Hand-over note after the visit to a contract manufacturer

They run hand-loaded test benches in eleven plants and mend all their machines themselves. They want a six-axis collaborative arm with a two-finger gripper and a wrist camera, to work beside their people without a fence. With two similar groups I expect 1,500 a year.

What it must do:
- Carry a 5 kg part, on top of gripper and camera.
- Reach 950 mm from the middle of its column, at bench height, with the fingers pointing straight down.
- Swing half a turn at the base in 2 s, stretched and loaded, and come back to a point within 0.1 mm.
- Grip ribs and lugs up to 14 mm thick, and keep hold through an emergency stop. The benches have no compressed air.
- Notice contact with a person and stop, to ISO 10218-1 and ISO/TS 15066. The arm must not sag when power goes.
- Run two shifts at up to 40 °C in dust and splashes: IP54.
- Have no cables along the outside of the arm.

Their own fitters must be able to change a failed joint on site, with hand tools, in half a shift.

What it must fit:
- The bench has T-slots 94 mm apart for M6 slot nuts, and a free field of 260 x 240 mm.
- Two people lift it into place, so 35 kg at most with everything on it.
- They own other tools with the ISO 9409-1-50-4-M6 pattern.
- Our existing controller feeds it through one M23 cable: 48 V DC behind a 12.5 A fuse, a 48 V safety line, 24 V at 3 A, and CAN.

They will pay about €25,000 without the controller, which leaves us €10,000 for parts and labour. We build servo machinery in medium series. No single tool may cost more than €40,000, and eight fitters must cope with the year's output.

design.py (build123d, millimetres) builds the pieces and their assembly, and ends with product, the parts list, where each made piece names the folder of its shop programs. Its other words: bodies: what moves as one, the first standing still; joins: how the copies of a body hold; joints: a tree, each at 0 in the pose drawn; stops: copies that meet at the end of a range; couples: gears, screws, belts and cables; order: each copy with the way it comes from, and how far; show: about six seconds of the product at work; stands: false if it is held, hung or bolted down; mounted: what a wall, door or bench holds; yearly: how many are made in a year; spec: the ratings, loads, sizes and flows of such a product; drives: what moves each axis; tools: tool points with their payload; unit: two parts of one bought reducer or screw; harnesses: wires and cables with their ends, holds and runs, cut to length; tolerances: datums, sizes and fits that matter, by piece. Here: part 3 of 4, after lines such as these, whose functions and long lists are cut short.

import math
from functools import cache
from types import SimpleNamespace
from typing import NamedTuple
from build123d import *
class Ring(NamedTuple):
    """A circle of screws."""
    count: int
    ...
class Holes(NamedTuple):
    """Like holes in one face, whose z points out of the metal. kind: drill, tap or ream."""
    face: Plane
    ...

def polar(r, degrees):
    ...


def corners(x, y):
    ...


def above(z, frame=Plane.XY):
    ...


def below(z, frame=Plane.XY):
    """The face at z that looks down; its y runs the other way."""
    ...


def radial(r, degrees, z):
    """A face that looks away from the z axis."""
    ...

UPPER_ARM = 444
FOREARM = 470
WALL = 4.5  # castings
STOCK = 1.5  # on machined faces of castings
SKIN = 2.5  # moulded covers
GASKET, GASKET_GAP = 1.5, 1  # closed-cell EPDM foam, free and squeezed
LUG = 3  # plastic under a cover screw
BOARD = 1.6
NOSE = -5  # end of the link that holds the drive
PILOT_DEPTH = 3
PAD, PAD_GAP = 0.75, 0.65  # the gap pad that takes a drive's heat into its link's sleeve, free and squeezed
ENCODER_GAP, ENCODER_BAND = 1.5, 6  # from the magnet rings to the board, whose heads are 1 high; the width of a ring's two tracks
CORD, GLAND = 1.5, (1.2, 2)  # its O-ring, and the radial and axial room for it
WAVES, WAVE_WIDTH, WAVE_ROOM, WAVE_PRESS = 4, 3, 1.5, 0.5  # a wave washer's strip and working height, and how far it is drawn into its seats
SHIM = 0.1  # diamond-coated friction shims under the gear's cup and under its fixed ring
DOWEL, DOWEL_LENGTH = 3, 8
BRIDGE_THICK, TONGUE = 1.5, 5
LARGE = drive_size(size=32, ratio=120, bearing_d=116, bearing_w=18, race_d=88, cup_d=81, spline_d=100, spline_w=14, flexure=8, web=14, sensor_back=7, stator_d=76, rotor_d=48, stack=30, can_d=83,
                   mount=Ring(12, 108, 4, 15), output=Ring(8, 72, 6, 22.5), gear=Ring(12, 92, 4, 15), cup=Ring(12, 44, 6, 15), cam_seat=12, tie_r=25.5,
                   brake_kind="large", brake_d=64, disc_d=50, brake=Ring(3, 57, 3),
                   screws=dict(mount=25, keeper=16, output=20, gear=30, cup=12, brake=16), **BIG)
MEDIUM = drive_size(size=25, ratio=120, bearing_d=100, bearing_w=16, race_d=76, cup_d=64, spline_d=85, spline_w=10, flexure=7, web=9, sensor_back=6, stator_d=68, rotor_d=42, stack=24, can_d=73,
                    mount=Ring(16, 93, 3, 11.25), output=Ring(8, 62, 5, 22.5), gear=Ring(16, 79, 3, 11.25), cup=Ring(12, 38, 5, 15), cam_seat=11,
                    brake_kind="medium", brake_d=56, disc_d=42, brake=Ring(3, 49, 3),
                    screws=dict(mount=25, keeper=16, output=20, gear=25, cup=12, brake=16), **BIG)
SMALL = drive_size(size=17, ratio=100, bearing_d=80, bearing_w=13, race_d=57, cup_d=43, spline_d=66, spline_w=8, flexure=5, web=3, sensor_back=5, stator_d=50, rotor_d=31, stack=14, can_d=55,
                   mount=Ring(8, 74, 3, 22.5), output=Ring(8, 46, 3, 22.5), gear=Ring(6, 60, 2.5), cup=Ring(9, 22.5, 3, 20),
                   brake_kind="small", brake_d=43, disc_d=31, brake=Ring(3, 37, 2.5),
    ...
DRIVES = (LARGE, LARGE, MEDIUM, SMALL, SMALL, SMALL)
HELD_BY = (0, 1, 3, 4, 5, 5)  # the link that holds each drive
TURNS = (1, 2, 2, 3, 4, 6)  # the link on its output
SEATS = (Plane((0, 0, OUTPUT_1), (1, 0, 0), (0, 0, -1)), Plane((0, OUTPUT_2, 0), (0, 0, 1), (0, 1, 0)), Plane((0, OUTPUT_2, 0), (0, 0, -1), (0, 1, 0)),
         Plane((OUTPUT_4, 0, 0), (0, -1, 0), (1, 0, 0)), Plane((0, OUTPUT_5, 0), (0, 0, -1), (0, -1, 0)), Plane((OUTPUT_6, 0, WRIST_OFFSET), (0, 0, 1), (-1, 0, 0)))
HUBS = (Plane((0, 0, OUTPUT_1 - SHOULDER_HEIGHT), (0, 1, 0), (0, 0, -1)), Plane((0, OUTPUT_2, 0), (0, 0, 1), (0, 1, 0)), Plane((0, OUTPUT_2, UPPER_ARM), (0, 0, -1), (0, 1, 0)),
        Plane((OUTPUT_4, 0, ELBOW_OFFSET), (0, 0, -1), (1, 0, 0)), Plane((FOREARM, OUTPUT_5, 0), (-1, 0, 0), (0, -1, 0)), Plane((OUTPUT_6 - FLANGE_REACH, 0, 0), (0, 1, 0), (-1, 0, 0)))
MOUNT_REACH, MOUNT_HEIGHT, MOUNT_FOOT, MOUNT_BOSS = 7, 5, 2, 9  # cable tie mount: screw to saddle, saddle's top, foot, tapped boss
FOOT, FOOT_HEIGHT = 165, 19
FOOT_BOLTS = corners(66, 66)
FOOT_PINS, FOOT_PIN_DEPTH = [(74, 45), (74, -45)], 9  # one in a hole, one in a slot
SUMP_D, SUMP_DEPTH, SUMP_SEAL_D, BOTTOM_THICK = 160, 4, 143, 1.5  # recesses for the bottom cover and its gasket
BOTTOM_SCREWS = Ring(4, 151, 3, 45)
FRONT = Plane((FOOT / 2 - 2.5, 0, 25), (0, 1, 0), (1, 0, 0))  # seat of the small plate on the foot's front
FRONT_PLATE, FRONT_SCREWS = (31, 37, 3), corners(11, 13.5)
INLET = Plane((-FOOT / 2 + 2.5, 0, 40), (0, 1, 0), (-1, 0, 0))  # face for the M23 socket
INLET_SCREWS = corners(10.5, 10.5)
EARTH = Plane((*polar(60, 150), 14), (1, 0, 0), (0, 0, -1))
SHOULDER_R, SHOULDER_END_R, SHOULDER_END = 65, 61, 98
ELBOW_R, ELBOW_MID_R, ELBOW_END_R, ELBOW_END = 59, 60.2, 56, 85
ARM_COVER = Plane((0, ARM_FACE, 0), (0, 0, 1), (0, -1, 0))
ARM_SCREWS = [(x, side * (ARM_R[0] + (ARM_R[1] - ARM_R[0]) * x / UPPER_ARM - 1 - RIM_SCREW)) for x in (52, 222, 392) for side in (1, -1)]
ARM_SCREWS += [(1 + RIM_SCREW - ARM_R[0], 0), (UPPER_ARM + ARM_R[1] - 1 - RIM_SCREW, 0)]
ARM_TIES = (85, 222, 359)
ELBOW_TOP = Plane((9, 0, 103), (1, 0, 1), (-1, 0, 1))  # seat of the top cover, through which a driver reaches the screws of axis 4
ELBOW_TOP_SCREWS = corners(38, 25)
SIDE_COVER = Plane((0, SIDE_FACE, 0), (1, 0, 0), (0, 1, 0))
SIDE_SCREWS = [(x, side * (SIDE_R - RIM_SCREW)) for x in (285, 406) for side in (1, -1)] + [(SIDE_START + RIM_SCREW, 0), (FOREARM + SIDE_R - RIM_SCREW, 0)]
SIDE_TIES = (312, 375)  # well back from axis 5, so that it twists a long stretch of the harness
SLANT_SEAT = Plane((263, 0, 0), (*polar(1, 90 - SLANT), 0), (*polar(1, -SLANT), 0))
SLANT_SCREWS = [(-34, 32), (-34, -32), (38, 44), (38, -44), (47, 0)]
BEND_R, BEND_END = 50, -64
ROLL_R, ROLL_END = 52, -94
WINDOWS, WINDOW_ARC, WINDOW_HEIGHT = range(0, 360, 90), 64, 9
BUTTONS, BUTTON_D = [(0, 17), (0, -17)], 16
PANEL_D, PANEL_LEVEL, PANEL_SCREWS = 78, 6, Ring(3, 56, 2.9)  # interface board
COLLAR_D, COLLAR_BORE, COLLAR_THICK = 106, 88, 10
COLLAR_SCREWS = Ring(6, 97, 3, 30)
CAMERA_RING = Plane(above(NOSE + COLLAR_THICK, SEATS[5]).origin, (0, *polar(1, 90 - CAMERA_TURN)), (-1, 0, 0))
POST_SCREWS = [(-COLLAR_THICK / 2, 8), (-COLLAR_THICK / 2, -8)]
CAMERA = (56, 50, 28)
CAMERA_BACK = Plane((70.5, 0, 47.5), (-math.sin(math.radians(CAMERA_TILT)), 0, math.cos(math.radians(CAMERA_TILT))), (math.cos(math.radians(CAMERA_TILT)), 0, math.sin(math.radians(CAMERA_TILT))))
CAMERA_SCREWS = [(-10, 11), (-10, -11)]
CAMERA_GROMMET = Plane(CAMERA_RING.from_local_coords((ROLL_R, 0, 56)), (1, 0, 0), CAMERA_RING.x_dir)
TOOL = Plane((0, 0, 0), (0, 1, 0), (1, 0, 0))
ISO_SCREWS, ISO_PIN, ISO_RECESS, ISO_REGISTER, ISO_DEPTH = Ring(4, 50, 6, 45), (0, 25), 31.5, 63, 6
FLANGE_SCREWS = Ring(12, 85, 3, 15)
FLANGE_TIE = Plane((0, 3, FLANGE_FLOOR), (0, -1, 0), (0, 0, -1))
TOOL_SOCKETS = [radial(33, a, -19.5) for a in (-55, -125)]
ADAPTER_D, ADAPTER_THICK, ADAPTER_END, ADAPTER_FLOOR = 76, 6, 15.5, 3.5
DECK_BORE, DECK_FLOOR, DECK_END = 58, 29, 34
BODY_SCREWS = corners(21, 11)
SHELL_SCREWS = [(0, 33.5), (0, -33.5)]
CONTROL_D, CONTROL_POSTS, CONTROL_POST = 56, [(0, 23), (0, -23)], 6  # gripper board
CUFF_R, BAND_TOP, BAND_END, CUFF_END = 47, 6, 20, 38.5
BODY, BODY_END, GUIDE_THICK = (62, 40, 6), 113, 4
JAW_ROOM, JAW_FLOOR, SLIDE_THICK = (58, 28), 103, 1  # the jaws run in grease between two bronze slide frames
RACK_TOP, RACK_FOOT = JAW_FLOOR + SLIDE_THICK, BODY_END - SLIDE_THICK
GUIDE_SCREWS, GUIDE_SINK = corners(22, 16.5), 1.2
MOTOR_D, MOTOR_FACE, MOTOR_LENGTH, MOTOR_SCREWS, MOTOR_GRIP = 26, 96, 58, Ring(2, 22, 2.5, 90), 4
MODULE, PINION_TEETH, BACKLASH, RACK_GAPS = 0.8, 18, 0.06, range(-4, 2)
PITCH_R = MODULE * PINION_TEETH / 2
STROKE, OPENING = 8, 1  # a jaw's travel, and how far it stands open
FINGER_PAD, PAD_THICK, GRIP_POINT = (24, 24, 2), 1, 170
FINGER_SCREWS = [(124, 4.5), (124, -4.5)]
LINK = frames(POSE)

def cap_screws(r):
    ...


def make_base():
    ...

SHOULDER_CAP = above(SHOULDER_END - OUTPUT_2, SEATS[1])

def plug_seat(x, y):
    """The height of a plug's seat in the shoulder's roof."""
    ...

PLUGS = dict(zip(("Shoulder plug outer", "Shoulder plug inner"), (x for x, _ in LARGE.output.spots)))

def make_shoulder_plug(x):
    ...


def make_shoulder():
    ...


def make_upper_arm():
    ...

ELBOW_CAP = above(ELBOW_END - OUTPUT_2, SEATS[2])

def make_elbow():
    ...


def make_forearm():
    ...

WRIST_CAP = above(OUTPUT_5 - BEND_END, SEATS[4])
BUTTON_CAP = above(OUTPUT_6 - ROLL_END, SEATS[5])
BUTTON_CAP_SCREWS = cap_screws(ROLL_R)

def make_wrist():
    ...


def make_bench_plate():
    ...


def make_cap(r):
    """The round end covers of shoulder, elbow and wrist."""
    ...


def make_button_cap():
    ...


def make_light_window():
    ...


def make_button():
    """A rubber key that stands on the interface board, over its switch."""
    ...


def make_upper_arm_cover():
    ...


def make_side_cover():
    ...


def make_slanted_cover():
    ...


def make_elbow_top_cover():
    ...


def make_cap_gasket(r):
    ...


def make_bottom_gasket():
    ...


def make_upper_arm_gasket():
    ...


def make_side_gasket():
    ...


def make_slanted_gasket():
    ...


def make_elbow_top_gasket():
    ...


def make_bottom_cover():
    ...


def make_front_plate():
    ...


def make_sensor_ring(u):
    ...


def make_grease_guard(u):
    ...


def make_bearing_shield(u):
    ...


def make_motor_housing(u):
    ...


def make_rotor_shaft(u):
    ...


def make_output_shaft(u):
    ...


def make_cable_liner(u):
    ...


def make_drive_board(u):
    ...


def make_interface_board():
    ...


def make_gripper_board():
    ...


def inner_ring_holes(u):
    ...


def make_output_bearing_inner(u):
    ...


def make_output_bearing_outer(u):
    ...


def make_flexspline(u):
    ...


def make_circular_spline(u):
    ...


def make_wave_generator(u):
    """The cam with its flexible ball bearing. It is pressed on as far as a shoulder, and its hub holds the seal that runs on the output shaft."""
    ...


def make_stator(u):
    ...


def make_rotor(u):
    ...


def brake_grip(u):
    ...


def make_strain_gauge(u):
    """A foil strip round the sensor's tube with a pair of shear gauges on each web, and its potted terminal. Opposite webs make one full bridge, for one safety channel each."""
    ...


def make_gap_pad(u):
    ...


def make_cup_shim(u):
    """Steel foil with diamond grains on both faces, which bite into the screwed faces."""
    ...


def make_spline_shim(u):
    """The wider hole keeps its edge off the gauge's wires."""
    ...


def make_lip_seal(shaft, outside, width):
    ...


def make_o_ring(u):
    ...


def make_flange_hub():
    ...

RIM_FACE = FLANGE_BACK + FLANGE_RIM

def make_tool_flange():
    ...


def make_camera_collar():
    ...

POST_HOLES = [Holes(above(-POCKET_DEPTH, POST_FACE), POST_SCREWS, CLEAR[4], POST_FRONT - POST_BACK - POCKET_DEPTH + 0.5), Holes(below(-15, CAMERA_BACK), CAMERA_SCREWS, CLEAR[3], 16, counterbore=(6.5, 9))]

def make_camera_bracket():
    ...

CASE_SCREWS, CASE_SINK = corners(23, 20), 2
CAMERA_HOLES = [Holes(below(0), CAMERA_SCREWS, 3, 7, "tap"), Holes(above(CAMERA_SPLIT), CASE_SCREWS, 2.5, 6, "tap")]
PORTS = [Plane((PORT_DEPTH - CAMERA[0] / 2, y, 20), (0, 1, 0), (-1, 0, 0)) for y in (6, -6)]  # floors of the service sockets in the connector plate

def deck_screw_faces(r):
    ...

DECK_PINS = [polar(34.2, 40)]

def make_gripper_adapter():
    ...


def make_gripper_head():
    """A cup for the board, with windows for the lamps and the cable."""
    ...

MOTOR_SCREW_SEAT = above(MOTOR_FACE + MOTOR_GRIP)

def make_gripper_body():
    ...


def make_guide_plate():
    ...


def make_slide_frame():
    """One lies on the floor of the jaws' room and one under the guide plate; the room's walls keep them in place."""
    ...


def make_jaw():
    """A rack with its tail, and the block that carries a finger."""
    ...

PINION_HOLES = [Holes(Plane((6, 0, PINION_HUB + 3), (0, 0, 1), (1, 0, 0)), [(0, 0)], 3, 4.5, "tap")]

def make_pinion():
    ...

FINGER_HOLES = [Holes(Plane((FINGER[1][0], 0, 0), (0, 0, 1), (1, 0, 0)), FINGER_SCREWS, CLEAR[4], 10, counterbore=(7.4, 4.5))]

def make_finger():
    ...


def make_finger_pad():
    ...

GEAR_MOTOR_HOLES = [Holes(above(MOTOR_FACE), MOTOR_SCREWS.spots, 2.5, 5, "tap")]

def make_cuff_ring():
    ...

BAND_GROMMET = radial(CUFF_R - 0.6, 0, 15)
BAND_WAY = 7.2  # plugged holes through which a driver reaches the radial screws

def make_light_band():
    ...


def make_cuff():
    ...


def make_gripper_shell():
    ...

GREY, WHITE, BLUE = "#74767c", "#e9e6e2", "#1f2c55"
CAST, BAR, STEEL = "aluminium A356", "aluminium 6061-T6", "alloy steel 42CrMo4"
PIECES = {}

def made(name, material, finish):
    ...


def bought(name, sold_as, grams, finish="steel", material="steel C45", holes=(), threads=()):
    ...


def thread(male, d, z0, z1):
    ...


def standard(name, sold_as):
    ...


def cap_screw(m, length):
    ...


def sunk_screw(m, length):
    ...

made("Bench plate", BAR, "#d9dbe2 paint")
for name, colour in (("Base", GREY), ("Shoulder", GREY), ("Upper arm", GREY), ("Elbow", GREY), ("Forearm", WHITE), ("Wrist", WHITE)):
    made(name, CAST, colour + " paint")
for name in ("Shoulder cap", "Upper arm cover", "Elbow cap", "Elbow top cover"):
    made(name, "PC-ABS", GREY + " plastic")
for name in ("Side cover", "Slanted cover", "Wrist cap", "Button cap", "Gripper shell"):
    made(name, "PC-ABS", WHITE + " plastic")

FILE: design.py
for name in ("Bottom", "Shoulder", "Upper arm", "Elbow", "Elbow top", "Side", "Slanted", "Wrist", "Button cap"):
    made(name + " gasket", "foam", "grey rubber" if name in ("Side", "Slanted", "Wrist", "Button cap") else "black rubber")
made("Bottom cover", "aluminium 5052-H32", "aluminium")
made("Front plate", "aluminium 5052-H32", GREY + " paint")
made("Light window", "PC", "#8d9096 plastic")
made("Button", "TPE", "light grey plastic")
for name in PLUGS:
    made(name, "TPE", GREY + " plastic")
made("Finger pad", "rubber NBR", "grey rubber")
made("Flange hub", BAR, "aluminium")
made("Tool flange", BAR, "bronze")
made("Camera collar", BAR, "aluminium")
made("Camera bracket", BAR, "black paint")
for name in ("Gripper adapter", "Gripper head", "Finger"):
    made(name, BAR, "aluminium")
made("Gripper body", BAR, BLUE + " paint")
made("Guide plate", BAR, BLUE + " paint")
made("Slide frame", "phosphor bronze", "bronze")
made("Jaw", STEEL, "blackened steel")
made("Pinion", STEEL, "blackened steel")
made("Cuff", "PC-ABS", BLUE + " plastic")
made("Cuff ring", "PC-ABS", BLUE + " plastic")
made("Light band", "PC", "#c9cdd8 plastic")
for name in ("Drive board large", "Drive board small", "Interface board", "Gripper board"):
    made(name, "FR4", "green")

for u, grams, watts in ((LARGE, (620, 430, 150, 270, 330, 585, 230), 520), (MEDIUM, (400, 310, 95, 180, 150, 390, 120), 335), (SMALL, (180, 170, 30, 110, 55, 150, 35), 100)):
    for name, material in (("Torque sensor ring", STEEL), ("Grease guard", BAR), ("Bearing shield", BAR), ("Motor housing", BAR), ("Rotor shaft", STEEL), ("Output shaft", STEEL)):
        made(f"{name} {u.size}", material, "aluminium" if material == BAR else "steel")
    made(f"Cable liner {u.size}", "PA6", "white plastic")
    roller, gear = f"sealed crossed roller bearing {u.bearing_d} x {u.bearing_w} with mounting holes, outside g6", f"strain wave reducer set size {u.size}, {u.ratio}:1"
    motor = f"frameless servo motor {u.stator_d} x {u.stack}, 48 V {watts} W"
    bought(f"Output bearing {u.size} inner ring", roller, grams[0], material="bearing steel 100Cr6", holes=inner_ring_holes(u))
    bought(f"Output bearing {u.size} outer ring", roller, grams[1], material="bearing steel 100Cr6")
    for name, mass in zip(("Flexspline", "Circular spline", "Wave generator"), grams[2:]):
        bought(f"{name} {u.size}", gear, mass, material=STEEL)
    bought(f"Stator {u.size}", motor, grams[5], "copper")
    bought(f"Rotor {u.size}", motor, grams[6], "blackened steel")
    standard(f"O-ring {u.size}", f"ORING {u.o_ring}x{CORD}")
    bought(f"Strain gauge {u.size}", "strain gauge with two full bridges of 1000 ohm on a foil strip, with leads", round(u.size ** 2 / 1000, 1), "#c98a2b plastic", "PET")
    PIECES[f"Strain gauge {u.size}"]["flexible"] = True
    bought(f"Gap pad {u.size}", f"thermal gap pad {PAD} mm, 3.5 W/mK, adhesive strip with a slip film", round(u.size ** 2 / 50), "grey rubber", "silicone")
    bought(f"Gap seal {u.size}", f"low-friction lip seal {u.boss_d} x {u.bearing_d} x 4 NBR", u.size // 6, "black rubber", "rubber NBR")  # made to order
    for name, ring, mass in zip(("Cup shim", "Spline shim"), (u.cup, u.gear), {32: (1.2, 1.3), 25: (0.9, 1.3), 17: (0.3, 1.1)}[u.size]):
        bought(f"{name} {u.size}", f"diamond-coated friction shim {SHIM} mm for {ring.count} screws M{ring.m} on {ring.circle} mm", mass)
# Through their gears the brakes hold 360, 240 and 50 N m: twice and more what the stretched, loaded arm asks, which is 171, 80 and 17 N m.
for u, holds, grams in ((LARGE, 3, (205, 13, 10)), (MEDIUM, 2, (150, 8, 10)), (SMALL, 0.5, (75, 3.5, 6.5))):
    brake = f"spring-applied brake {u.brake_d} x {u.brake_h}, {holds} N m, 48 V 6 W"
    bought(f"Brake {u.brake_kind}", brake, grams[0], "blackened steel")
    bought(f"Brake disc {u.brake_kind}", brake, grams[1])
    bought(f"Brake hub {u.brake_kind}", brake, grams[2])
for u in (LARGE, SMALL):
    made(f"Tie bridge {u.kind}", "aluminium 5052-H32", "aluminium")
    for name, track, mass in zip(("Output", "Motor"), u.tracks, (14, 33) if u is LARGE else (11, 22)):
        bought(f"{name} encoder ring {u.kind}", f"magnetic nonius ring {2 * track.r + ENCODER_BAND:.0f} mm for an absolute encoder, {track.pairs} pole pairs of {track.pole} mm, bore H6", mass, "blackened steel")
    for name, sizes in (("Shaft seal", u.seal), ("Tube seal", u.tube_seal)):
        bought(f"{name} {u.kind}", "radial lip seal {} x {} x {} NBR".format(*sizes), 2, "black rubber", "rubber NBR")
    bought(f"Wave washer {u.kind}", f"bearing preload wave washer {u.ball[1]} mm", 1.2 if u is LARGE else 0.8, material="spring steel")
    bought(f"Retaining ring {u.kind}", f"retaining ring SW {u.ball[0]} for a shaft", 1.3 if u is LARGE else 1, "blackened steel", "spring steel")
    for name in ("Wave washer", "Retaining ring"):
        PIECES[f"{name} {u.kind}"]["flexible"] = True
for m, length in ((3, LARGE.standoff), (2.5, SMALL.standoff), (2.5, CONTROL_POST)):
    bought(f"Spacer M{m}x{length}", f"hexagon spacer M{m} x {length}, male-female", round(m * m * length / 60, 1), "brass", "brass C360", threads=[thread(True, m, 0, 1 - 2 * m), thread(False, m, length, length - 2 * m)])
BALL_BEARINGS = {LARGE.ball: 6805, SMALL.ball: 6804}
bought("Tie mount", "screw-on cable tie mount", 0.5, "white plastic", "PA6")
bought("Tapped tie mount", "cable tie mount with M3 thread", 0.7, "white plastic", "PA6", [Holes(above(MOUNT_BOSS), [(0, MOUNT_REACH)], 3, MOUNT_BOSS, "tap")])
bought("Base socket", "M23 hybrid panel socket, 8 poles, 30 A", 45, "nickel", "zinc")  # the sockets come with their own seals
bought("Tool socket", "M8 panel socket, 4 poles, 4 A", 5, "nickel", "brass C360", threads=[thread(True, 8, 0, -14)])
bought("Tool plug", "M8 angled plug, 4 poles", 8, "black plastic", "TPU")
bought("Blanking plug", "M8 blanking plug", 6, "black plastic", "TPU")
bought("Wrist grommet", "rubber grommet 6 x 4.5", 0.4, "black rubber", "rubber EPDM")
bought("Cuff grommet", "rubber grommet 6 x 2.5", 0.3, "black rubber", "rubber EPDM")
bought("Band plug", f"rubber hole plug {BAND_WAY} x {SKIN}", 0.4, "grey rubber", "rubber EPDM")
SMART_CAMERA = "smart camera with lens and lighting, 24 V 4 W"
bought("Camera", SMART_CAMERA, 70, "black paint", "aluminium A380", CAMERA_HOLES)
bought("Camera front", SMART_CAMERA, 70, "aluminium", "aluminium A380")
bought("Camera window", SMART_CAMERA, 7, "#24262b plastic", "glass")
bought("Camera port", SMART_CAMERA, 1, "nickel", "brass C360")
GEAR_MOTOR = "brushless motor 24 V 15 W with Hall encoder and planetary gearbox 26 mm, 103:1"
bought("Gripper motor", GEAR_MOTOR, 125, "blackened steel", holes=GEAR_MOTOR_HOLES)
bought("Gripper motor shaft", GEAR_MOTOR, 5.5)
COVER_SCREW, SHORT_SCREW = standard("Cover screw M3x10", "ISO7380 M3x10"), standard("Button screw M3x6", "ISO7380 M3x6")
PIN, BIG_PIN = standard("Dowel 3x8", f"ISO2338 {DOWEL}x{DOWEL_LENGTH}"), standard("Dowel 6x14", "ISO2338 6x14")  # m6 pins in H7 holes, both at the nominal size


# ======== Where each copy sits, and the order in which they go together

BODIES = ("base", "shoulder", "upper arm", "elbow", "forearm", "wrist", "flange")
COPIES, JOINS = {}, []


def point(frame, *xyz):
    return [round(v, 4) for v in (frame * Pos(*xyz)).position]


def way(frame, *xyz):
    return [round(v, 7) for v in (frame * Pos(*xyz)).position - frame.position]


class Bench:
    """A run of assembly steps."""

    def __init__(self, name=""):
        self.name, self.steps = name, []

    def put(self, piece, body, frame, side=1, spots=((0, 0),), travel=200, along=False, join=None, path=None):
        """Copies of a piece at spots of a frame; they come from the frame's +z or -z side."""
        names = []
        for spot in spots:
            COPIES.setdefault(piece, []).append((body, frame * Pos(*spot)))
            names.append(f"{piece}-{len(COPIES[piece])}")
        JOINS.extend([name, *join] for name in names if join)
        if along:
            self.steps[-1]["put"] += names
        else:
            self.steps.append({"put": list(names), **({"path": path} if path else self.entry(frame, side, travel))})
        return names[0] if len(names) == 1 else names

    def entry(self, frame, side, travel):
        return {"from": way(frame, *(side if isinstance(side, tuple) else (0, 0, side))), "travel": travel} if any("put" in step for step in self.steps) else {}

    def screws(self, piece, body, frame, face, spots, **how):
        return self.put(piece, body, frame * face.location, 1, spots, **how)

    def wrap(self, piece, body, frame, core):
        """An adhesive strip that is wound round a core."""
        name = self.put(piece, body, frame, join=(core, "glue"))
        self.steps[-1] = {"put": [name], "in_place": "wound"}
        return name

    def take(self, group, frame, side, travel=250):
        self.steps += [{"group": group.name, "steps": group.steps}, {"put": ["@" + group.name], **self.entry(frame, side, travel)}]

    def ball_bearing(self, sizes, inner_body, outer_body, frame, side):
        rings = [standard(f"Bearing {BALL_BEARINGS[sizes]} {ring} ring", f"BEARING {BALL_BEARINGS[sizes]}") for ring in ("inner", "outer")]
        return self.put(rings[0], inner_body, frame, side), self.put(rings[1], outer_body, frame, along=True)

    def cover(self, piece, seal, link, face, spots):
        self.put(seal, BODIES[link], LINK[link] * face.location, travel=60, join=(CASTINGS[link], "glue"))
        name = self.put(piece, BODIES[link], LINK[link] * above(GASKET_GAP, face).location, travel=60)
        self.screws(COVER_SCREW, BODIES[link], LINK[link], above(GASKET_GAP + LUG, face), spots, travel=60)
        return name

    def tie_mount(self, link, face, **how):
        """The mount's name and frame."""
        name = self.put("Tie mount", BODIES[link], LINK[link] * face.location, **how)
        self.screws(SHORT_SCREW, BODIES[link], LINK[link], above(MOUNT_FOOT, face), [(0, MOUNT_REACH)], **how)
        return name, LINK[link] * face.location

    def hub_tie_mount(self, axis, path):
        """Behind a hub the mount is screwed on from the hub's face."""
        u, link, hub = DRIVES[axis], TURNS[axis], HUBS[axis]
        frame = LINK[link] * Plane(hub.from_local_coords((u.tie_r, 0, -u.hub - STOCK)), -hub.x_dir, -hub.z_dir).location
        name = self.put("Tapped tie mount", BODIES[link], frame, path=[way(LINK[link], *move) for move in path])
        self.screws(sunk_screw(3, 20), BODIES[link], LINK[link], above(-0.04, hub), [(u.tie_r, MOUNT_REACH)], travel=40)
        return name, frame


def build_drive(axis):
    """One joint drive, built aside."""
    u, n = DRIVES[axis], axis + 1
    fixed, output, rotor = BODIES[HELD_BY[axis]], BODIES[TURNS[axis]], f"rotor {n}"
    here, turning = LINK[HELD_BY[axis]] * SEATS[axis].location, LINK[TURNS[axis]] * HUBS[axis].location
    j = SimpleNamespace(u=u, frame=here, turning=turning, fixed=fixed, output=output)
    size, kind, screw = (lambda name: f"{name} {u.size}"), (lambda name: f"{name} {u.kind}"), (lambda ring: cap_screw(getattr(u, ring).m, u.screws[ring]))

    spindle = Bench(f"rotor set {n}")
    shaft = spindle.put(size("Rotor shaft"), rotor, here)
    j.rotor = spindle.put(size("Rotor"), rotor, here, join=(shaft, "glue"))
    front = spindle.ball_bearing(u.ball, rotor, fixed, here * Pos(0, 0, u.front_bearing), -1)

    support = Bench(f"shield set {n}")
    shield = support.put(size("Bearing shield"), fixed, here)
    support.put(kind("Shaft seal"), fixed, here * below(u.seal_front + u.seal[2]).location, -1, join=(shield, "press"))
    support.put(kind("Wave washer"), fixed, here * Pos(0, 0, u.front_bearing - WAVE_ROOM))

    motor = Bench(f"motor {n}")
    j.housing = motor.put(size("Motor housing"), fixed, here)
    j.stator = motor.put(size("Stator"), fixed, here, -1, join=(j.housing, "glue"))
    motor.take(spindle, here, -1)
    rear = motor.ball_bearing(u.ball, rotor, fixed, here * Pos(0, 0, u.rear_bearing), 1)
    back = Pos(0, 0, u.motor_back)
    motor.put(kind("Retaining ring"), rotor, here * back, join=(shaft, "snap"))
    motor.take(support, here, -1)
    j.cam = motor.put(size("Wave generator"), rotor, here, -1, join=(shaft, "press"))  # the press bears on the shaft's other end
    motor.put(kind("Tube seal"), rotor, here * below(u.cam_front + u.tube_seal[2]).location, join=(j.cam, "press"))
    j.brake = motor.put(f"Brake {u.brake_kind}", fixed, here * back)
    motor.put(f"Brake disc {u.brake_kind}", rotor, here * back, along=True)
    motor.put(f"Brake hub {u.brake_kind}", rotor, here * back, along=True, join=(shaft, "glue"))
    motor.screws(screw("brake"), fixed, here, above(u.motor_back + brake_grip(u)), u.brake.spots)
    motor.put(kind("Motor encoder ring"), rotor, here * back, join=(shaft, "glue"))

    gauged = Bench(f"sensor set {n}")
    sensor = gauged.put(size("Torque sensor ring"), fixed, here)
    j.gauge = gauged.wrap(size("Strain gauge"), fixed, here, sensor)
    gauged.put(size("Grease guard"), fixed, here, -1, travel=40, join=(sensor, "glue"))
    gauged.put(size("O-ring"), fixed, here * Pos(0, 0, u.gland_front + GLAND[1] / 2), travel=20)

    # The faces round the gear's grease room are closed with anaerobic flange sealant
    unit = j.bench = Bench(f"drive {n}")
    inner = unit.put(size("Output bearing") + " inner ring", output, turning)
    unit.put(size("Output bearing") + " outer ring", fixed, here, along=True)
    unit.put(PIN, output, turning * Pos(u.output.circle / 2, 0, -DOWEL_LENGTH / 2), -1, join=(inner, "press"))
    tube = unit.put(size("Output shaft"), output, turning, -1)
    unit.screws(sunk_screw(3, 10), output, turning, below(0.04 - PILOT_DEPTH), u.shaft.spots)
    unit.take(gauged, here, 1)
    unit.screws(cap_screw(u.mount.m, u.screws["keeper"]), fixed, here, below(u.ledge - u.grip), u.keepers.spots)
    unit.put(size("Cup shim"), output, turning)
    j.cup = unit.put(size("Flexspline"), output, turning)
    unit.screws(screw("cup"), output, turning, above(u.bearing_w - 1 + u.flange), u.cup.spots)
    unit.put(size("Spline shim"), fixed, here)
    unit.put(size("Circular spline"), fixed, here)
    unit.take(motor, here, 1)
    unit.screws(screw("gear"), fixed, here, above(u.motor_front + u.flange), u.gear.spots)
    unit.wrap(size("Gap pad"), fixed, here, j.housing)
    unit.put(kind("Output encoder ring"), output, turning * back, join=(tube, "glue"))
    unit.put(size("Cable liner"), output, turning, join=(tube, "glue"))
    j.posts = unit.screws(f"Spacer M{u.posts.m}x{u.standoff}", fixed, here, above(u.motor_back), u.posts.spots)
    j.board = unit.put(kind("Drive board"), fixed, here * Pos(0, 0, u.board))
    (a, b, c, d), board_screw = u.posts.spots, cap_screw(u.posts.m, 5)
    unit.screws(board_screw, fixed, here, above(u.board_top), (b, c))
    unit.screws(f"Spacer M{u.posts.m}x{u.standoff}", fixed, here, above(u.board_top), (a, d))
    j.bridge = unit.put(kind("Tie bridge"), fixed, here * Pos(a[0], 0, u.board_top + u.standoff))
    j.last = unit.screws(board_screw, fixed, here, above(u.board_top + u.standoff + BRIDGE_THICK), (a, d))[0]
    JOINS.extend([[front[0], shaft, "press"], [rear[0], shaft, "press"]])
    return j


CASTINGS = ("Base-1", "Shoulder-1", "Upper arm-1", "Elbow-1", "Forearm-1", "Wrist-1")
JOINT = [build_drive(axis) for axis in range(6)]
TIES = {}


def seat_drive(bench, axis):
    """A drive goes into its link from the output side."""
    j, u, link = JOINT[axis], DRIVES[axis], CASTINGS[HELD_BY[axis]]
    bench.put(PIN, j.fixed, j.frame * Pos(u.mount.circle / 2, 0, u.ledge + 5 - DOWEL_LENGTH), -1, travel=60, join=(link, "press"))
    bench.take(j.bench, j.frame, -1)
    bench.screws(cap_screw(u.mount.m, u.screws["mount"]), j.fixed, j.frame, below(u.ledge - u.grip), u.mount.spots, travel=60)
    bench.put(f"Gap seal {u.size}", j.fixed, j.frame * Pos(0, 0, NOSE - 0.5), -1, travel=30, join=(link, "press"))


def bolt_output(bench, axis, **how):
    j, u = JOINT[axis], DRIVES[axis]
    j.bolted = bench.screws(cap_screw(u.output.m, u.screws["output"]), j.output, j.turning, below(-u.hub), u.output.spots, **how)[0]


def on_face(face, x):
    return Plane(face.from_local_coords((x, 0, 0)), face.x_dir, face.z_dir)

def build_arm():
    foot = Bench("base set")
    foot.put("Base", "base", LINK[0])
    foot.put("Base socket", "base", LINK[0] * INLET.location, travel=40)
    foot.screws(SHORT_SCREW, "base", LINK[0], above(2.5, INLET), INLET_SCREWS, travel=40)
    foot.put("Front plate", "base", LINK[0] * FRONT.location, travel=30)
    foot.screws(SHORT_SCREW, "base", LINK[0], above(BOTTOM_THICK, FRONT), FRONT_SCREWS, travel=40)
    seat_drive(foot, 0)
    foot.screws(standard("Earth screw M4x8", "ISO4762 M4x8"), "base", LINK[0], above(0.8, EARTH), [(0, 0)], travel=40)
    foot.put("Bottom gasket", "base", LINK[0] * below(SUMP_DEPTH + GASKET_GAP).location, travel=30, join=("Base-1", "glue"))
    foot.put("Bottom cover", "base", LINK[0] * below(SUMP_DEPTH).location, travel=30)
    foot.screws(SHORT_SCREW, "base", LINK[0], below(SUMP_DEPTH - BOTTOM_THICK), BOTTOM_SCREWS.spots, travel=30)

    line = Bench()
    line.put("Bench plate", "base", LINK[0])
    line.put(BIG_PIN, "base", LINK[0] * Pos(0, 0, -8), 1, FOOT_PINS, 30, join=("Bench plate-1", "press"))
    line.take(foot, LINK[0], 1, 30)
    line.screws(standard("Washer M10", "ISO7089 M10"), "base", LINK[0], above(FOOT_HEIGHT), FOOT_BOLTS)
    line.screws(standard("Foot bolt M10x35", "ISO4762 M10x35"), "base", LINK[0], above(FOOT_HEIGHT + 2), FOOT_BOLTS, travel=220)

    shoulder = Bench("shoulder set")
    shoulder.put("Shoulder", "shoulder", LINK[1])
    TIES["shoulder"] = [shoulder.hub_tie_mount(0, [(0, 0, 80), (0, 200, 0)])]
    line.take(shoulder, LINK[1], 1, 40)
    bolt_output(line, 0)
    for x, y in LARGE.output.spots:
        plug = min(PLUGS, key=lambda name: abs(PLUGS[name] - abs(x)))
        line.put(plug, "shoulder", LINK[1] * Pos(x, y, plug_seat(x, y)) * Rot(0, 0, 180 * (x < 0)), travel=20, join=("Shoulder-1", "press"))
    seat_drive(line, 1)

    line.put("Upper arm", "upper arm", LINK[2], (0, -1, 0), travel=60)
    bolt_output(line, 1)
    TIES["upper arm"] = [line.tie_mount(2, on_face(ARM_COVER, x), travel=30) for x in ARM_TIES]

    elbow = Bench("elbow set")
    elbow.put("Elbow", "elbow", LINK[3])
    seat_drive(elbow, 2)
    line.take(elbow, JOINT[2].frame, 1)
    bolt_output(line, 2)

    forearm = Bench("forearm set")
    forearm.put("Forearm", "forearm", LINK[4])
    TIES["forearm"] = [forearm.tie_mount(4, on_face(SIDE_COVER, x), travel=30) for x in SIDE_TIES]
    seat_drive(forearm, 3)
    line.take(forearm, JOINT[3].frame, 1, 60)
    bolt_output(line, 3)

    wrist = Bench("wrist set")
    wrist.put("Wrist", "wrist", LINK[5])
    wrist.put("Wrist grommet", "wrist", LINK[5] * CAMERA_GROMMET.location, travel=20, join=("Wrist-1", "press"))
    seat_drive(wrist, 4)
    seat_drive(wrist, 5)
    line.take(wrist, JOINT[4].frame, 1)
    bolt_output(line, 4)
    return line


HAND = LINK[6] * TOOL.location
PANEL = LINK[5] * above(GASKET_GAP, BUTTON_CAP).location
RING = LINK[5] * CAMERA_RING.location


def finish_wrist(line):
    line.put("Camera collar", "wrist", RING, -1, travel=40)
    line.screws(cap_screw(3, 12), "wrist", RING, below(3.5 - COLLAR_THICK), COLLAR_SCREWS.spots, travel=40)
    line.put("Flange hub", "flange", JOINT[5].turning, -1, travel=40)
    bolt_output(line, 5, travel=40)
    flange = Bench("flange set")
    flange.put("Tool flange", "flange", HAND)
    TIES["flange"] = [flange.tie_mount(6, Plane(TOOL.location * FLANGE_TIE.location), travel=40)]
    for face in TOOL_SOCKETS:
        flange.put("Tool socket", "flange", HAND * face.location, travel=40)
    line.take(flange, HAND, 1, 50)
    line.screws(cap_screw(3, 10), "flange", HAND, above(RIM_FACE), FLANGE_SCREWS.spots, travel=50)

    camera = Bench("camera set")
    camera.put("Camera bracket", "wrist", RING)
    for k, piece in enumerate(("Camera", "Camera front", "Camera window")):
        camera.put(piece, "wrist", RING * CAMERA_BACK.location, travel=40, along=k > 0)
    JOINS.append(["Camera window-1", "Camera front-1", "glue"])
    for floor in PORTS:
        camera.put("Camera port", "wrist", RING * CAMERA_BACK.location * floor.location, along=True, join=("Camera-1", "glue"))
    camera.screws(cap_screw(2.5, 20), "wrist", RING, above(CAMERA[2] - CASE_SINK, CAMERA_BACK), CASE_SCREWS, travel=40)
    camera.screws(cap_screw(3, 12), "wrist", RING, below(-6, CAMERA_BACK), CAMERA_SCREWS, travel=40)
    line.take(camera, RING, (1, 0, 0), 50)
    line.screws(cap_screw(4, 20), "wrist", RING, POST_HOLES[0].face, POST_SCREWS, travel=60)

    cap = Bench("button cap set")
    cap.put("Button cap", "wrist", PANEL)
    for angle in WINDOWS:
        cap.put("Light window", "wrist", PANEL * Rot(0, 0, angle), -1, travel=20, join=("Button cap-1", "glue"))
    cap.put("Button", "wrist", PANEL * Pos(0, 0, PANEL_LEVEL + BOARD), -1, BUTTONS, 40)
    cap.put("Interface board", "wrist", PANEL * Pos(0, 0, PANEL_LEVEL), -1, travel=30)
    cap.screws(standard("Board screw 2.9x9.5", "TAPPING 2.9x9.5"), "wrist", PANEL, below(PANEL_LEVEL), PANEL_SCREWS.spots, travel=30)
    line.put("Button cap gasket", "wrist", LINK[5] * BUTTON_CAP.location, travel=30, join=("Wrist-1", "glue"))
    line.take(cap, PANEL, 1, 50)
    line.screws(COVER_SCREW, "wrist", PANEL, above(LUG), BUTTON_CAP_SCREWS.spots, travel=40)


def close_covers(line):
    line.cover("Shoulder cap", "Shoulder gasket", 1, SHOULDER_CAP, cap_screws(SHOULDER_END_R).spots)
    line.cover("Upper arm cover", "Upper arm gasket", 2, ARM_COVER, ARM_SCREWS)
    line.cover("Elbow cap", "Elbow gasket", 3, ELBOW_CAP, cap_screws(ELBOW_END_R).spots)
    line.cover("Elbow top cover", "Elbow top gasket", 3, ELBOW_TOP, ELBOW_TOP_SCREWS)
    line.cover("Slanted cover", "Slanted gasket", 4, SLANT_SEAT, SLANT_SCREWS)
    line.cover("Side cover", "Side gasket", 4, SIDE_COVER, SIDE_SCREWS)
    line.cover("Wrist cap", "Wrist gasket", 5, WRIST_CAP, cap_screws(BEND_R).spots)


def fit_gripper(line):
    power = Bench("gripper motor set")
    power.put("Gripper motor", "flange", HAND)
    turn = HAND * Rot(0, 0, 180 / PINION_TEETH - math.degrees(OPENING / PITCH_R))
    power.put("Gripper motor shaft", "pinion", turn, along=True)
    power.put("Pinion", "pinion", turn, travel=30, join=("Gripper motor shaft-1", "glue"))
    power.screws(standard("Set screw M3x3, thread lock", "ISO4026 M3x3"), "pinion", turn, above(-0.5, PINION_HOLES[0].face), [(0, 0)], travel=20)

    hand = Bench("gripper")
    hand.put("Gripper body", "flange", HAND)
    hand.take(power, HAND, -1, 100)
    hand.screws(cap_screw(2.5, 8), "flange", HAND, MOTOR_SCREW_SEAT, MOTOR_SCREWS.spots, travel=40)
    hand.put("Slide frame", "flange", HAND * Pos(0, 0, JAW_FLOOR), travel=30)
    jaws = [(f"jaw {k + 1}", HAND * Rot(0, 0, 180 * k) * Pos(OPENING, 0)) for k in range(2)]
    for body, frame in jaws:
        hand.put("Jaw", body, frame, travel=30)
    hand.put("Slide frame", "flange", HAND * Pos(0, 0, RACK_FOOT), travel=30)
    hand.put("Guide plate", "flange", HAND, travel=40)
    hand.screws(cap_screw(2.5, 8), "flange", HAND, above(BODY_END + GUIDE_THICK - GUIDE_SINK), GUIDE_SCREWS, travel=40)
    hand.put("Gripper head", "flange", HAND, -1, travel=40)
    hand.screws(sunk_screw(4, 12), "flange", HAND, below(DECK_FLOOR + 0.02), BODY_SCREWS, travel=50)
    hand.screws(f"Spacer M2.5x{CONTROL_POST}", "flange", HAND, below(DECK_FLOOR), CONTROL_POSTS, travel=50)
    hand.put("Gripper board", "flange", HAND * below(DECK_FLOOR - CONTROL_POST).location, travel=40)
    hand.screws(cap_screw(2.5, 5), "flange", HAND, below(DECK_FLOOR - CONTROL_POST - BOARD), CONTROL_POSTS, travel=40)

    hand.put("Gripper shell", "flange", HAND, travel=120)
    hand.put("Cuff", "flange", HAND, travel=130)
    hand.screws(COVER_SCREW, "flange", HAND, above(CUFF_END), SHELL_SCREWS, travel=120)

    cuff = Bench("cuff set")  # it comes with the tool cable, which is plugged in through the head's open end
    cuff.put("Cuff ring", "flange", HAND)
    cuff.put("Light band", "flange", HAND, travel=20, join=("Cuff ring-1", "glue"))
    cuff.put("Cuff grommet", "flange", HAND * BAND_GROMMET.location, travel=20, join=("Light band-1", "press"))
    hand.take(cuff, HAND, -1, 30)
    JOINS.append(["Cuff-1", "Light band-1", "glue"])
    for k, (body, frame) in enumerate(jaws, 1):
        finger = Bench(f"finger set {k}")
        finger.put("Finger", body, frame)
        finger.put("Finger pad", body, frame * radial(0, 0, GRIP_POINT).location, -1, travel=20, join=(f"Finger-{k}", "glue"))
        hand.take(finger, frame, (1, 0, 0), 40)
        hand.screws(cap_screw(4, 12), body, frame, above(-4.5, FINGER_HOLES[0].face), FINGER_SCREWS, travel=40)

    line.put(BIG_PIN, "flange", HAND * Pos(*ISO_PIN, -6), travel=30, join=("Tool flange-1", "press"))
    line.put("Gripper adapter", "flange", HAND, travel=30)
    line.screws(cap_screw(6, 12), "flange", HAND, above(ADAPTER_FLOOR), ISO_SCREWS.spots, travel=40)
    line.put(PIN, "flange", HAND * Pos(0, 0, ADAPTER_THICK - DOWEL_LENGTH / 2), 1, DECK_PINS, 30, join=("Gripper adapter-1", "press"))
    line.take(hand, HAND, 1, 50)
    for face in deck_screw_faces(ADAPTER_D / 2 - 0.04):
        line.screws(sunk_screw(3, 16), "flange", HAND, face, [(0, 0)], travel=40)
    for face in deck_screw_faces(CUFF_R - 0.6):
        line.put("Band plug", "flange", HAND * face.location, travel=20, join=("Light band-1", "press"))
    for k, piece in enumerate(("Tool plug", "Blanking plug")):
        line.put(piece, "flange", HAND * TOOL_SOCKETS[k].location, travel=30, join=(f"Tool socket-{k + 1}", "press"))  # pushed in, and held by its M8 coupling screw


LINE = build_arm()
finish_wrist(LINE)
close_covers(LINE)
fit_gripper(LINE)


# ======== Wiring
# Rails from the controller, through the base socket:
#   +48V for the bridges, 12.5 A (30 A for a second); the controller has its 12.5 A slow fuse and the brake chopper, and shares the power out among the axes
#   +48V_SAFE, the safety line for brakes and gate drivers, 1 A behind a 2 A fuse, from a regulated supply that braking doesn't raise; each board has a fuse of 0.5 A in it
#   +24V, limited to 3 A, for all logic, the camera and the tools; it stays on through a stop
#   PE to the base and to each motor housing
# The stop button opens two contactors, in +48V and in +48V_SAFE. Without the safety line no bridge can switch and every brake shuts,
# whatever the motors feed back. For the brake release the controller switches the safety line on alone, and the pendant lifts one brake at a time.
# The stop has a second way, as a safety telegram on the bus. Both channels of each board read the safety line and stop below 40 V, so a short to +24V can't hold a brake open.
# Each drive board passes +48V on from J6 to J7, in AWG16 as far as the last drive, because the controller's fuse is the only one in it; the other rails and CAN go from J1 to J2.
# Its bridge feeds the motor at J3. Each of its two safety channels reads its own gauge bridge at J4 and its own head on the output encoder ring,
# and has its own switch in the brake's leads at J5. The two heads stand opposite each other, so that tilt of the output shaft drops out of their mean.
# The arm's CAN bus is terminated in the controller and on the interface board. That board serves keys and status light, and gives camera (J2)
# and tool sockets (J3) a CAN bus of their own and a fuse each. The gripper board drives its motor and reads the Hall encoder at J2.

HARNESSES = []
BUS = ("CANH", "GND", "+24V", "CANL", "PE", "+48V_SAFE")
GAUGE_PORT = ("+3V3", "BRIDGE_P_A", "BRIDGE_N_A", "GND", "GND", "BRIDGE_N_B", "BRIDGE_P_B", "+3V3_B")
GAUGE_WIRES = (("red", 0.01), ("green", 0), ("white", 0), ("black", 0.01), ("blue", 0.01), ("grey", 0), ("yellow", 0), ("orange", 0.01))
TOOL_PORT = ("+24V_TOOL1", "GND", "TOOL_CANH", "TOOL_CANL", "+24V_TOOL2", "GND")
BUS_WIRES = (("twisted pair AWG26 white", 0.05), ("AWG20 black", 4.5), ("AWG22 brown", 2.2), ("twisted pair AWG26 blue", 0.05), ("AWG20 green-yellow", 0), ("AWG22 orange", 1))
BUNDLE = 2.4  # half the bus bundle's thickness
BRAID = {"cover": "braid"}
PHASES = {32: (10, "AWG16"), 25: (6.5, "AWG18"), 17: (3.5, "AWG22")}  # amps and wire, by the drive's size
M8_PINS = {"brown": 1, "white": 2, "blue": 3, "black": 4}  # IEC 61076-2-104
TOOL_WIRES = (("brown", 0.7), ("blue", 0.7), ("white", 0.05), ("black", 0.05))
LENGTHS = {"Base": (65, 65, 80), "Shoulder": (24, 220, 118, 22, 108), "Upper arm": (23, 320, 140, 140, 305, 23, 22, 22), "Elbow": (85, 280, 20, 90, 20),
           "Forearm": (144, 64, 268, 20, 141, 20), "Wrist": (75, 125, 80, 125), "Flange": (130, 175, 22, 22), "Keys": (125,), "Camera": (15, 110, 90), "Tool cable": (80, 21), "Gripper motor": (36,)}
for number, drive in enumerate(DRIVES, 1):
    LENGTHS |= {f"Motor {number}": (80,), f"Torque gauge {number}": ({32: 145, 25: 135, 17: 115}[drive.size],), f"Brake {number}": ({"large": 55, "small": 50}[drive.kind],)}


def socket(board, ref, **more):
    return {"board": board, "ref": ref, **more}


def leads(copy, frame, at, out, by="lead", **more):
    return {"on": copy, "by": by, "at": point(frame, *at), "out": way(frame, *out), **more}


def in_circle(frame, at, count, r):
    return {str(k): point(frame, at[0] + x, at[1] + y, at[2]) for k, (x, y) in enumerate(Ring(count, 2 * r, 0).spots, 1)}


def points(frame, *spots):
    return [point(frame, *spot) for spot in spots]


def harness(name, after, ends, runs, holds=None, **content):
    """Each stretch between two ends or holds gets its length from LENGTHS."""
    lengths = iter(LENGTHS.get(name, ()))
    for run in runs:
        via = run["via"]
        run["via"] = [item for stop in via[:-1] for item in ((stop, next(lengths, 0)) if isinstance(stop, str) else (stop,))] + via[-1:]
    HARNESSES.append({"name": name, "after": after, "ends": ends, "holds": holds or {}, "runs": runs, **content})


def straight_through(lines, size):
    return [[net, f"a.{k}", f"b.{k}", f"{size} {colour}", amps] for k, (net, colour, amps) in enumerate(lines, 1)]


def bus_wires(nets=BUS):
    return [[net, f"a.{k}", f"b.{k}", "PTFE flex " + wire, amps] for k, (net, (wire, amps)) in enumerate(zip(nets, BUS_WIRES), 1)]


def power_wires(amps, start=("a48.1", "a48.2")):
    return [["GND", start[0], "b48.1", "PTFE flex AWG16 black", amps], ["+48V", start[1], "b48.2", "PTFE flex AWG16 red", amps]]


def bus_plugs(end, j, side, **more):
    """The bus plug and the power plug on one side of a drive board; both sides are wired alike."""
    refs = {"link": ("J1", "J6"), "shaft": ("J2", "J7")}[side]
    return {name: socket(j.board, ref, keyed="lead lengths", **more) for name, ref in zip((end, end + "48"), refs)}


def stretches(*stops):
    """A run from each end or hold to the next, with the cover that stands among its points."""
    holds = [k for k, stop in enumerate(stops) if isinstance(stop, str)]
    return [{"via": [stop for stop in stops[i:k + 1] if stop != BRAID], **(BRAID if BRAID in stops[i:k] else {})} for i, k in zip(holds, holds[1:])]


def trunk(*stops):
    """A bundle that forks to its two plugs at its first and at its last hold."""
    holds = [stop for stop in stops if isinstance(stop, str)]
    return [*stretches("a", *stops, "b"), {"via": ["a48", *stops[:stops.index(holds[0]) + 1]]}, {"via": [*stops[stops.index(holds[-1]):], "b48"]}]


def wire_drive(n, j):
    u, edge, top = j.u, j.u.board_d / 2 - 2.5, j.u.board_top
    start, (amps, size) = (0, u.lead_r, u.stack_back + u.end_turns), PHASES[u.size]
    harness(f"Motor {n}", j.last, {"a": leads(j.stator, j.frame, start, (0, 0, 1), pins=in_circle(j.frame, start, 3, u.lead_d / 5)), "b": socket(j.board, "J3", fitted_in_place=True)},
            [{"via": ["a", *points(j.frame, (0, u.lead_r, u.motor_back + 1), (0, edge, u.board - 5), (0, edge, top + 4), (6, edge, top + 16), (7, edge - 3, top + 25)), "b"]}],
            wires=straight_through((("U", "red", amps), ("V", "white", amps), ("W", "black", amps)), size + " PTFE"))
    start = (*u.wire_way, u.ledge + 2)
    harness(f"Torque gauge {n}", j.last, {"a": leads(j.gauge, j.frame, start, (0, 0, 1), pins=in_circle(j.frame, start, len(GAUGE_PORT), 0.95)), "b": socket(j.board, "J4", fitted_in_place=True)},
            [{"via": ["a", *points(j.frame, (*u.wire_way, u.sleeve_end + 2), (*u.wire_way, u.motor_back), (-1.3, -edge, u.board), (-1.5, -edge, top + 9), (-5, 3 - edge, top + 14)), "b"], "cover": "twisted"}],
            wires=straight_through([(net, *wire) for net, wire in zip(GAUGE_PORT, GAUGE_WIRES)], "AWG30 PTFE"))
    harness(f"Brake {n}", j.last, {"a": leads(j.brake, j.frame, (*polar(u.brake_d / 2, 280), u.motor_back + 4), (*polar(1, 280), 0)), "b": socket(j.board, "J5")},
            [{"via": ["a", *points(j.frame, (1.5, -edge, u.board), (1.7, -edge, top + 9), (5, 3 - edge, top + 14)), "b"], "cover": "twisted"}],
            wires=straight_through((("+48V_BRAKE", "red", 0.13), ("BRAKE", "blue", 0.13)), "AWG28 PTFE"))


def on_bridge(j, layer=0):
    return {"tie": j.bridge, "at": point(j.frame, j.u.posts.spots[0][0] - TONGUE, 0, layer * BUNDLE + j.u.board_top + j.u.standoff + BRIDGE_THICK + BUNDLE), "along": way(j.frame, 1, 0, 0)}


def on_post(j, x, y):
    """A tie round the board's spacer in the quarter x, y."""
    r = (j.u.posts.circle / 2 + j.u.posts.m + BUNDLE) / math.sqrt(2)
    return {"tie": j.posts[corners(1, 1).index((x, y))], "at": point(j.frame, x * r, y * r, j.u.motor_back + 9), "along": way(j.frame, 0, 0, 1)}


def on_mounts(body):
    return {f"tie {k}": {"tie": name, "at": point(frame, 0, 0, MOUNT_HEIGHT + BUNDLE), "along": way(frame, 1, 0, 0)} for k, (name, frame) in enumerate(TIES[body], 1)}


def through_shaft(j):
    """From the board's side to the output's. The wires lie loose in a slack braid, which takes the rubbing of the ties and of the liner's mouths."""
    return [point(j.frame, 0, 0, j.u.board_top + 6), BRAID, point(j.frame, 0, 0, -PILOT_DEPTH - 2)]


def wire_arm():
    # Each harness comes finished and tested; its plugs pass the shafts one after the other.
    j1, j2, j3, j4, j5, j6 = JOINT
    inlet = LINK[0] * INLET.location
    harness("Base", "Earth screw M4x8-1", {"a": leads("Base socket-1", inlet, (0, 0, -15), (0, 0, -1), "solder", pins=in_circle(inlet, (0, 0, -15), 8, 3.5)), **bus_plugs("b", j1, "link"),
                                           "earth": leads("Earth screw M4x8-1", LINK[0] * EARTH.location, (0, 0, 0), (1, 0, 0), "ring M4", row=[0, 0, -1])},
            [{"via": ["a", *points(LINK[0], (-53, 2, 32), (-51, 6, 16), (-42, 6, 11)), "b"]}, {"via": ["a", *points(LINK[0], (-53, -8, 32), (-50, -16, 17), (-42, -12, 11)), "b48"]},
             {"via": ["a", *points(LINK[0], (-50, 12, 34), (-33, 28, 26), (-27, 34, 17)), "earth"]}],
            wires=[*bus_wires(), *power_wires(12.5, ("a.7", "a.8")), ["PE", f"a.{BUS.index('PE') + 1}", "earth.1", "AWG18 green-yellow"]])
    harness("Shoulder", "@drive 2", {**bus_plugs("a", j1, "shaft", after="@drive 1"), **bus_plugs("b", j2, "link")},
            trunk("bridge", *through_shaft(j1), "tie 1", *points(LINK[1], (10, 50, -52), (22, 76, -42), (14, 96, -38))),
            {"bridge": {**on_bridge(j1), "after": "@drive 1"}, **on_mounts("shoulder")}, wires=bus_wires() + power_wires(12.5))
    arm = LINK[2] * ARM_COVER.location
    harness("Upper arm", j3.bolted, {**bus_plugs("a", j2, "shaft"), **bus_plugs("b", j3, "shaft")},
            trunk("bridge 2", *through_shaft(j2), *points(arm, (10, 0, -15), (55, 0, 7)), "tie 1", "tie 2", "tie 3", *points(arm, (UPPER_ARM - 52, 0, 7), (UPPER_ARM - 10, 0, -15)), *through_shaft(j3)[::-1], "bridge 3"),
            {"bridge 2": on_bridge(j2), "bridge 3": on_bridge(j3), **on_mounts("upper arm")}, wires=bus_wires() + power_wires(12.5))
    harness("Elbow", j4.bolted, {**bus_plugs("a", j3, "link"), **bus_plugs("b", j4, "shaft")},
            trunk(*points(LINK[3], (13, 83, 35), (28, 68, 38), (32, 50, 34)), "post", *points(LINK[3], (34, 24, 35), (50, 4, 62), (72, 0, 98)), *through_shaft(j4)[::-1], "bridge"),
            {"bridge": on_bridge(j4), "post": on_post(j3, -1, -1)}, wires=bus_wires() + power_wires(7))
    harness("Forearm", j5.bolted, {**bus_plugs("a", j4, "link"), **bus_plugs("b", j5, "shaft")},
            trunk(*points(LINK[4], (248, 52, 0), (252, 72, 0), (272, 97, 0)), "tie 1", "tie 2", *points(LINK[4], (FOREARM - 45, 98, 0), (FOREARM - 14, 90, 0)), *through_shaft(j5)[::-1], "bridge"),
            {"bridge": on_bridge(j5), **on_mounts("forearm")}, wires=bus_wires() + power_wires(4.7))
    harness("Wrist", "@drive 6", {**bus_plugs("a", j5, "link"), **bus_plugs("b", j6, "link")},
            trunk(*points(LINK[5], (-12, -77, 27), (-24, -62, 28), (-26, -47, 27)), "post", *points(LINK[5], (-23, -20, 28), (-31, -12, 38), (-48, -14, 41), (-64, -22, 47), (-80, -13, 51))),
            {"post": {**on_post(j5, -1, -1), "after": j5.last}}, wires=bus_wires() + power_wires(2.4))


def wire_tool():
    j, panel = JOINT[5], "Interface board-1"
    top, sockets = j.u.board_top, [HAND * face.location for face in TOOL_SOCKETS]
    ends = {name: leads(f"Tool socket-{k + 1}", sockets[k], (0, 0, -14), (0, 0, -1), "solder", pins=in_circle(sockets[k], (0, 0, -14), 4, 1.2)) for k, name in enumerate("bc")}
    harness("Flange", "Tool socket-2", {"a": socket(panel, "J3"), **ends},
            [*stretches("a", *points(j.frame, (-16, 22, top + 36), (14, 34, top + 34), (38, 16, top + 28)), "bridge", *through_shaft(j), *points(HAND, (0, 13, -28)), "tie 1", "b"), {"via": ["tie 1", "c"]}],
            {"bridge": {**on_bridge(j), "after": "@flange set"}, **on_mounts("flange")},
            wires=[[TOOL_PORT[pin - 1], f"a.{pin}", f"{end}.{M8_PINS[colour]}", f"AWG26 PTFE flex {colour}", amps] for end, pins in (("b", (1, 2, 3, 4)), ("c", (5, 6))) for pin, (colour, amps) in zip(pins, TOOL_WIRES)]
            + [[net, f"b.{M8_PINS[colour]}", f"c.{M8_PINS[colour]}", f"AWG26 PTFE flex {colour}", amps] for net, (colour, amps) in zip(TOOL_PORT[2:], TOOL_WIRES[2:])])
    harness("Keys", "@drive 6", {"a": socket(j.board, "J2", keyed="lead lengths", after=j.last), "b": socket(panel, "J1")},
            [{"via": ["a", *points(j.frame, (28, -16, top + 34), (8, -28, top + 36), (-4, -10, top + 30), (8, 10, top + 29)), "b"]}], wires=bus_wires(BUS[:4]))
    harness("Camera", "@camera set", {"a": leads("Camera-1", RING * CAMERA_BACK.location, (13, 0, 0), (0, 0, -1)), "b": socket(panel, "J2", fitted_in_place=True, keyed="label")},
            [{"via": ["a", "grommet", *points(j.frame, (35, -14, 68), (32, -20, 86), (32, -20, top + 8), (30, -10, top + 24), (22, -1, top + 27)), "bridge", *points(j.frame, (0, -8, top + 27), (-14, -30, top + 26), (-32, -20, top + 28)), "b"], "cover": "sleeve"}],
            {"grommet": {"by": "Wrist grommet-1", "at": point(LINK[5] * CAMERA_GROMMET.location, 0, 0, -WALL / 2), "along": way(RING, 1, 0, 0)}, "bridge": on_bridge(j, 1)},
            wires=straight_through([(net, colour, min(amps, 0.2)) for net, (colour, amps) in zip(("+24V_CAMERA", *TOOL_PORT[1:]), TOOL_WIRES)], "AWG28 PTFE"))
    cores = [[net, str(M8_PINS[colour]), str(k), colour, amps] for k, (net, (colour, amps)) in enumerate(zip(("+24V_TOOL1>+24V", *TOOL_PORT[1:]), TOOL_WIRES), 1)]
    harness("Tool cable", "Cuff grommet-1", {"a": {**leads("Tool socket-1", sockets[0], (0, -15, 16.5), (0, -1, 0), "M8 4"), "drawn": "Tool plug-1", "after": "Tool plug-1"},
                                             "b": socket("Gripper board-1", "J1", after="@cuff set", fitted_in_place=True)},
            [{"via": ["a", *points(HAND, (58, -18, -14), (68, -4, 5)), "grommet", "b"]}],
            {"grommet": {"by": "Cuff grommet-1", "at": point(HAND * BAND_GROMMET.location, 0, 0, -SKIN / 2), "along": way(HAND, 1, 0, 0)}}, cables=[{"kind": "4x0.08 robot cable", "d": 3, "from": "a", "to": "b", "cores": cores}])
    back = (0, 0, MOTOR_FACE - MOTOR_LENGTH)
    lines = (("U", "brown", 0.6), ("V", "red", 0.6), ("W", "orange", 0.6), ("+3V3", "yellow", 0.02), ("GND", "black", 0.02), ("HALL1", "blue", 0), ("HALL2", "violet", 0), ("HALL3", "grey", 0))
    harness("Gripper motor", "Gripper board-1", {"a": leads("Gripper motor-1", HAND, back, (0, 0, -1), pins=in_circle(HAND, back, 8, 1.5)), "b": socket("Gripper board-1", "J2", fitted_in_place=True)},
            [{"via": ["a", *points(HAND, (1, 0, 22), (-4, 0, 17)), "b"]}], wires=straight_through(lines, "AWG28 PTFE"))


for number, joint in enumerate(JOINT, 1):
    wire_drive(number, joint)
wire_arm()
wire_tool()


def placed(name, piece):
    return [place * piece for _, place in COPIES[name]]


if __name__ == "__main__":
    assembly = Compound(children=[
        *placed("Bench plate", make_bench_plate()),  # Bench plate
        *placed("Base", make_base()),  # Base
        *placed("Shoulder", make_shoulder()),  # Shoulder
        *placed("Shoulder plug outer", make_shoulder_plug(PLUGS["Shoulder plug outer"])),  # Shoulder plug outer
        *placed("Shoulder plug inner", make_shoulder_plug(PLUGS["Shoulder plug inner"])),  # Shoulder plug inner
        *placed("Upper arm", make_upper_arm()),  # Upper arm
        *placed("Elbow", make_elbow()),  # Elbow
        *placed("Forearm", make_forearm()),  # Forearm
        *placed("Wrist", make_wrist()),  # Wrist
        *placed("Shoulder cap", make_cap(SHOULDER_END_R)),  # Shoulder cap
        *placed("Upper arm cover", make_upper_arm_cover()),  # Upper arm cover
        *placed("Elbow cap", make_cap(ELBOW_END_R)),  # Elbow cap
        *placed("Elbow top cover", make_elbow_top_cover()),  # Elbow top cover
        *placed("Side cover", make_side_cover()),  # Side cover
        *placed("Slanted cover", make_slanted_cover()),  # Slanted cover
        *placed("Wrist cap", make_cap(BEND_R)),  # Wrist cap
        *placed("Button cap", make_button_cap()),  # Button cap
        *placed("Gripper shell", make_gripper_shell()),  # Gripper shell
        *placed("Bottom gasket", make_bottom_gasket()),  # Bottom gasket
        *placed("Shoulder gasket", make_cap_gasket(SHOULDER_END_R)),  # Shoulder gasket
        *placed("Upper arm gasket", make_upper_arm_gasket()),  # Upper arm gasket
        *placed("Elbow gasket", make_cap_gasket(ELBOW_END_R)),  # Elbow gasket
        *placed("Elbow top gasket", make_elbow_top_gasket()),  # Elbow top gasket
        *placed("Side gasket", make_side_gasket()),  # Side gasket
        *placed("Slanted gasket", make_slanted_gasket()),  # Slanted gasket
        *placed("Wrist gasket", make_cap_gasket(BEND_R)),  # Wrist gasket
        *placed("Button cap gasket", make_cap_gasket(ROLL_R)),  # Button cap gasket
        *placed("Bottom cover", make_bottom_cover()),  # Bottom cover
        *placed("Front plate", make_front_plate()),  # Front plate
        *placed("Light window", make_light_window()),  # Light window
        *placed("Button", make_button()),  # Button
        *placed("Flange hub", make_flange_hub()),  # Flange hub
        *placed("Tool flange", make_tool_flange()),  # Tool flange
        *placed("Camera collar", make_camera_collar()),  # Camera collar
        *placed("Camera bracket", make_camera_bracket()),  # Camera bracket
        *placed("Gripper adapter", make_gripper_adapter()),  # Gripper adapter
        *placed("Gripper head", make_gripper_head()),  # Gripper head
        *placed("Finger", make_finger()),  # Finger
        *placed("Finger pad", make_finger_pad()),  # Finger pad
        *placed("Gripper body", make_gripper_body()),  # Gripper body
        *placed("Guide plate", make_guide_plate()),  # Guide plate
        *placed("Slide frame", make_slide_frame()),  # Slide frame
        *placed("Jaw", make_jaw()),  # Jaw
        *placed("Pinion", make_pinion()),  # Pinion
        *placed("Cuff", make_cuff()),  # Cuff
        *placed("Cuff ring", make_cuff_ring()),  # Cuff ring
        *placed("Light band", make_light_band()),  # Light band
        *placed("Drive board large", make_drive_board(LARGE)),  # Drive board large
        *placed("Drive board small", make_drive_board(SMALL)),  # Drive board small
        *placed("Interface board", make_interface_board()),  # Interface board
        *placed("Gripper board", make_gripper_board()),  # Gripper board
        *placed("Torque sensor ring 32", make_sensor_ring(LARGE)),  # Torque sensor ring 32
        *placed("Grease guard 32", make_grease_guard(LARGE)),  # Grease guard 32
        *placed("O-ring 32", make_o_ring(LARGE)),  # O-ring 32
        *placed("Cup shim 32", make_cup_shim(LARGE)),  # Cup shim 32
        *placed("Spline shim 32", make_spline_shim(LARGE)),  # Spline shim 32
        *placed("Bearing shield 32", make_bearing_shield(LARGE)),  # Bearing shield 32
        *placed("Motor housing 32", make_motor_housing(LARGE)),  # Motor housing 32
        *placed("Rotor shaft 32", make_rotor_shaft(LARGE)),  # Rotor shaft 32
        *placed("Output shaft 32", make_output_shaft(LARGE)),  # Output shaft 32
        *placed("Cable liner 32", make_cable_liner(LARGE)),  # Cable liner 32
        *placed("Output bearing 32 inner ring", make_output_bearing_inner(LARGE)),  # Output bearing 32 inner ring
        *placed("Output bearing 32 outer ring", make_output_bearing_outer(LARGE)),  # Output bearing 32 outer ring
        *placed("Flexspline 32", make_flexspline(LARGE)),  # Flexspline 32
        *placed("Circular spline 32", make_circular_spline(LARGE)),  # Circular spline 32
        *placed("Wave generator 32", make_wave_generator(LARGE)),  # Wave generator 32
        *placed("Stator 32", make_stator(LARGE)),  # Stator 32
        *placed("Rotor 32", make_rotor(LARGE)),  # Rotor 32
        *placed("Strain gauge 32", make_strain_gauge(LARGE)),  # Strain gauge 32
        *placed("Gap pad 32", make_gap_pad(LARGE)),  # Gap pad 32
        *placed("Gap seal 32", make_lip_seal(LARGE.boss_d, LARGE.bearing_d, 4)),  # Gap seal 32
        *placed("Torque sensor ring 25", make_sensor_ring(MEDIUM)),  # Torque sensor ring 25
        *placed("Grease guard 25", make_grease_guard(MEDIUM)),  # Grease guard 25
        *placed("O-ring 25", make_o_ring(MEDIUM)),  # O-ring 25
        *placed("Cup shim 25", make_cup_shim(MEDIUM)),  # Cup shim 25
        *placed("Spline shim 25", make_spline_shim(MEDIUM)),  # Spline shim 25
        *placed("Bearing shield 25", make_bearing_shield(MEDIUM)),  # Bearing shield 25
        *placed("Motor housing 25", make_motor_housing(MEDIUM)),  # Motor housing 25
        *placed("Rotor shaft 25", make_rotor_shaft(MEDIUM)),  # Rotor shaft 25
        *placed("Output shaft 25", make_output_shaft(MEDIUM)),  # Output shaft 25
        *placed("Cable liner 25", make_cable_liner(MEDIUM)),  # Cable liner 25
        *placed("Output bearing 25 inner ring", make_output_bearing_inner(MEDIUM)),  # Output bearing 25 inner ring
        *placed("Output bearing 25 outer ring", make_output_bearing_outer(MEDIUM)),  # Output bearing 25 outer ring
        *placed("Flexspline 25", make_flexspline(MEDIUM)),  # Flexspline 25
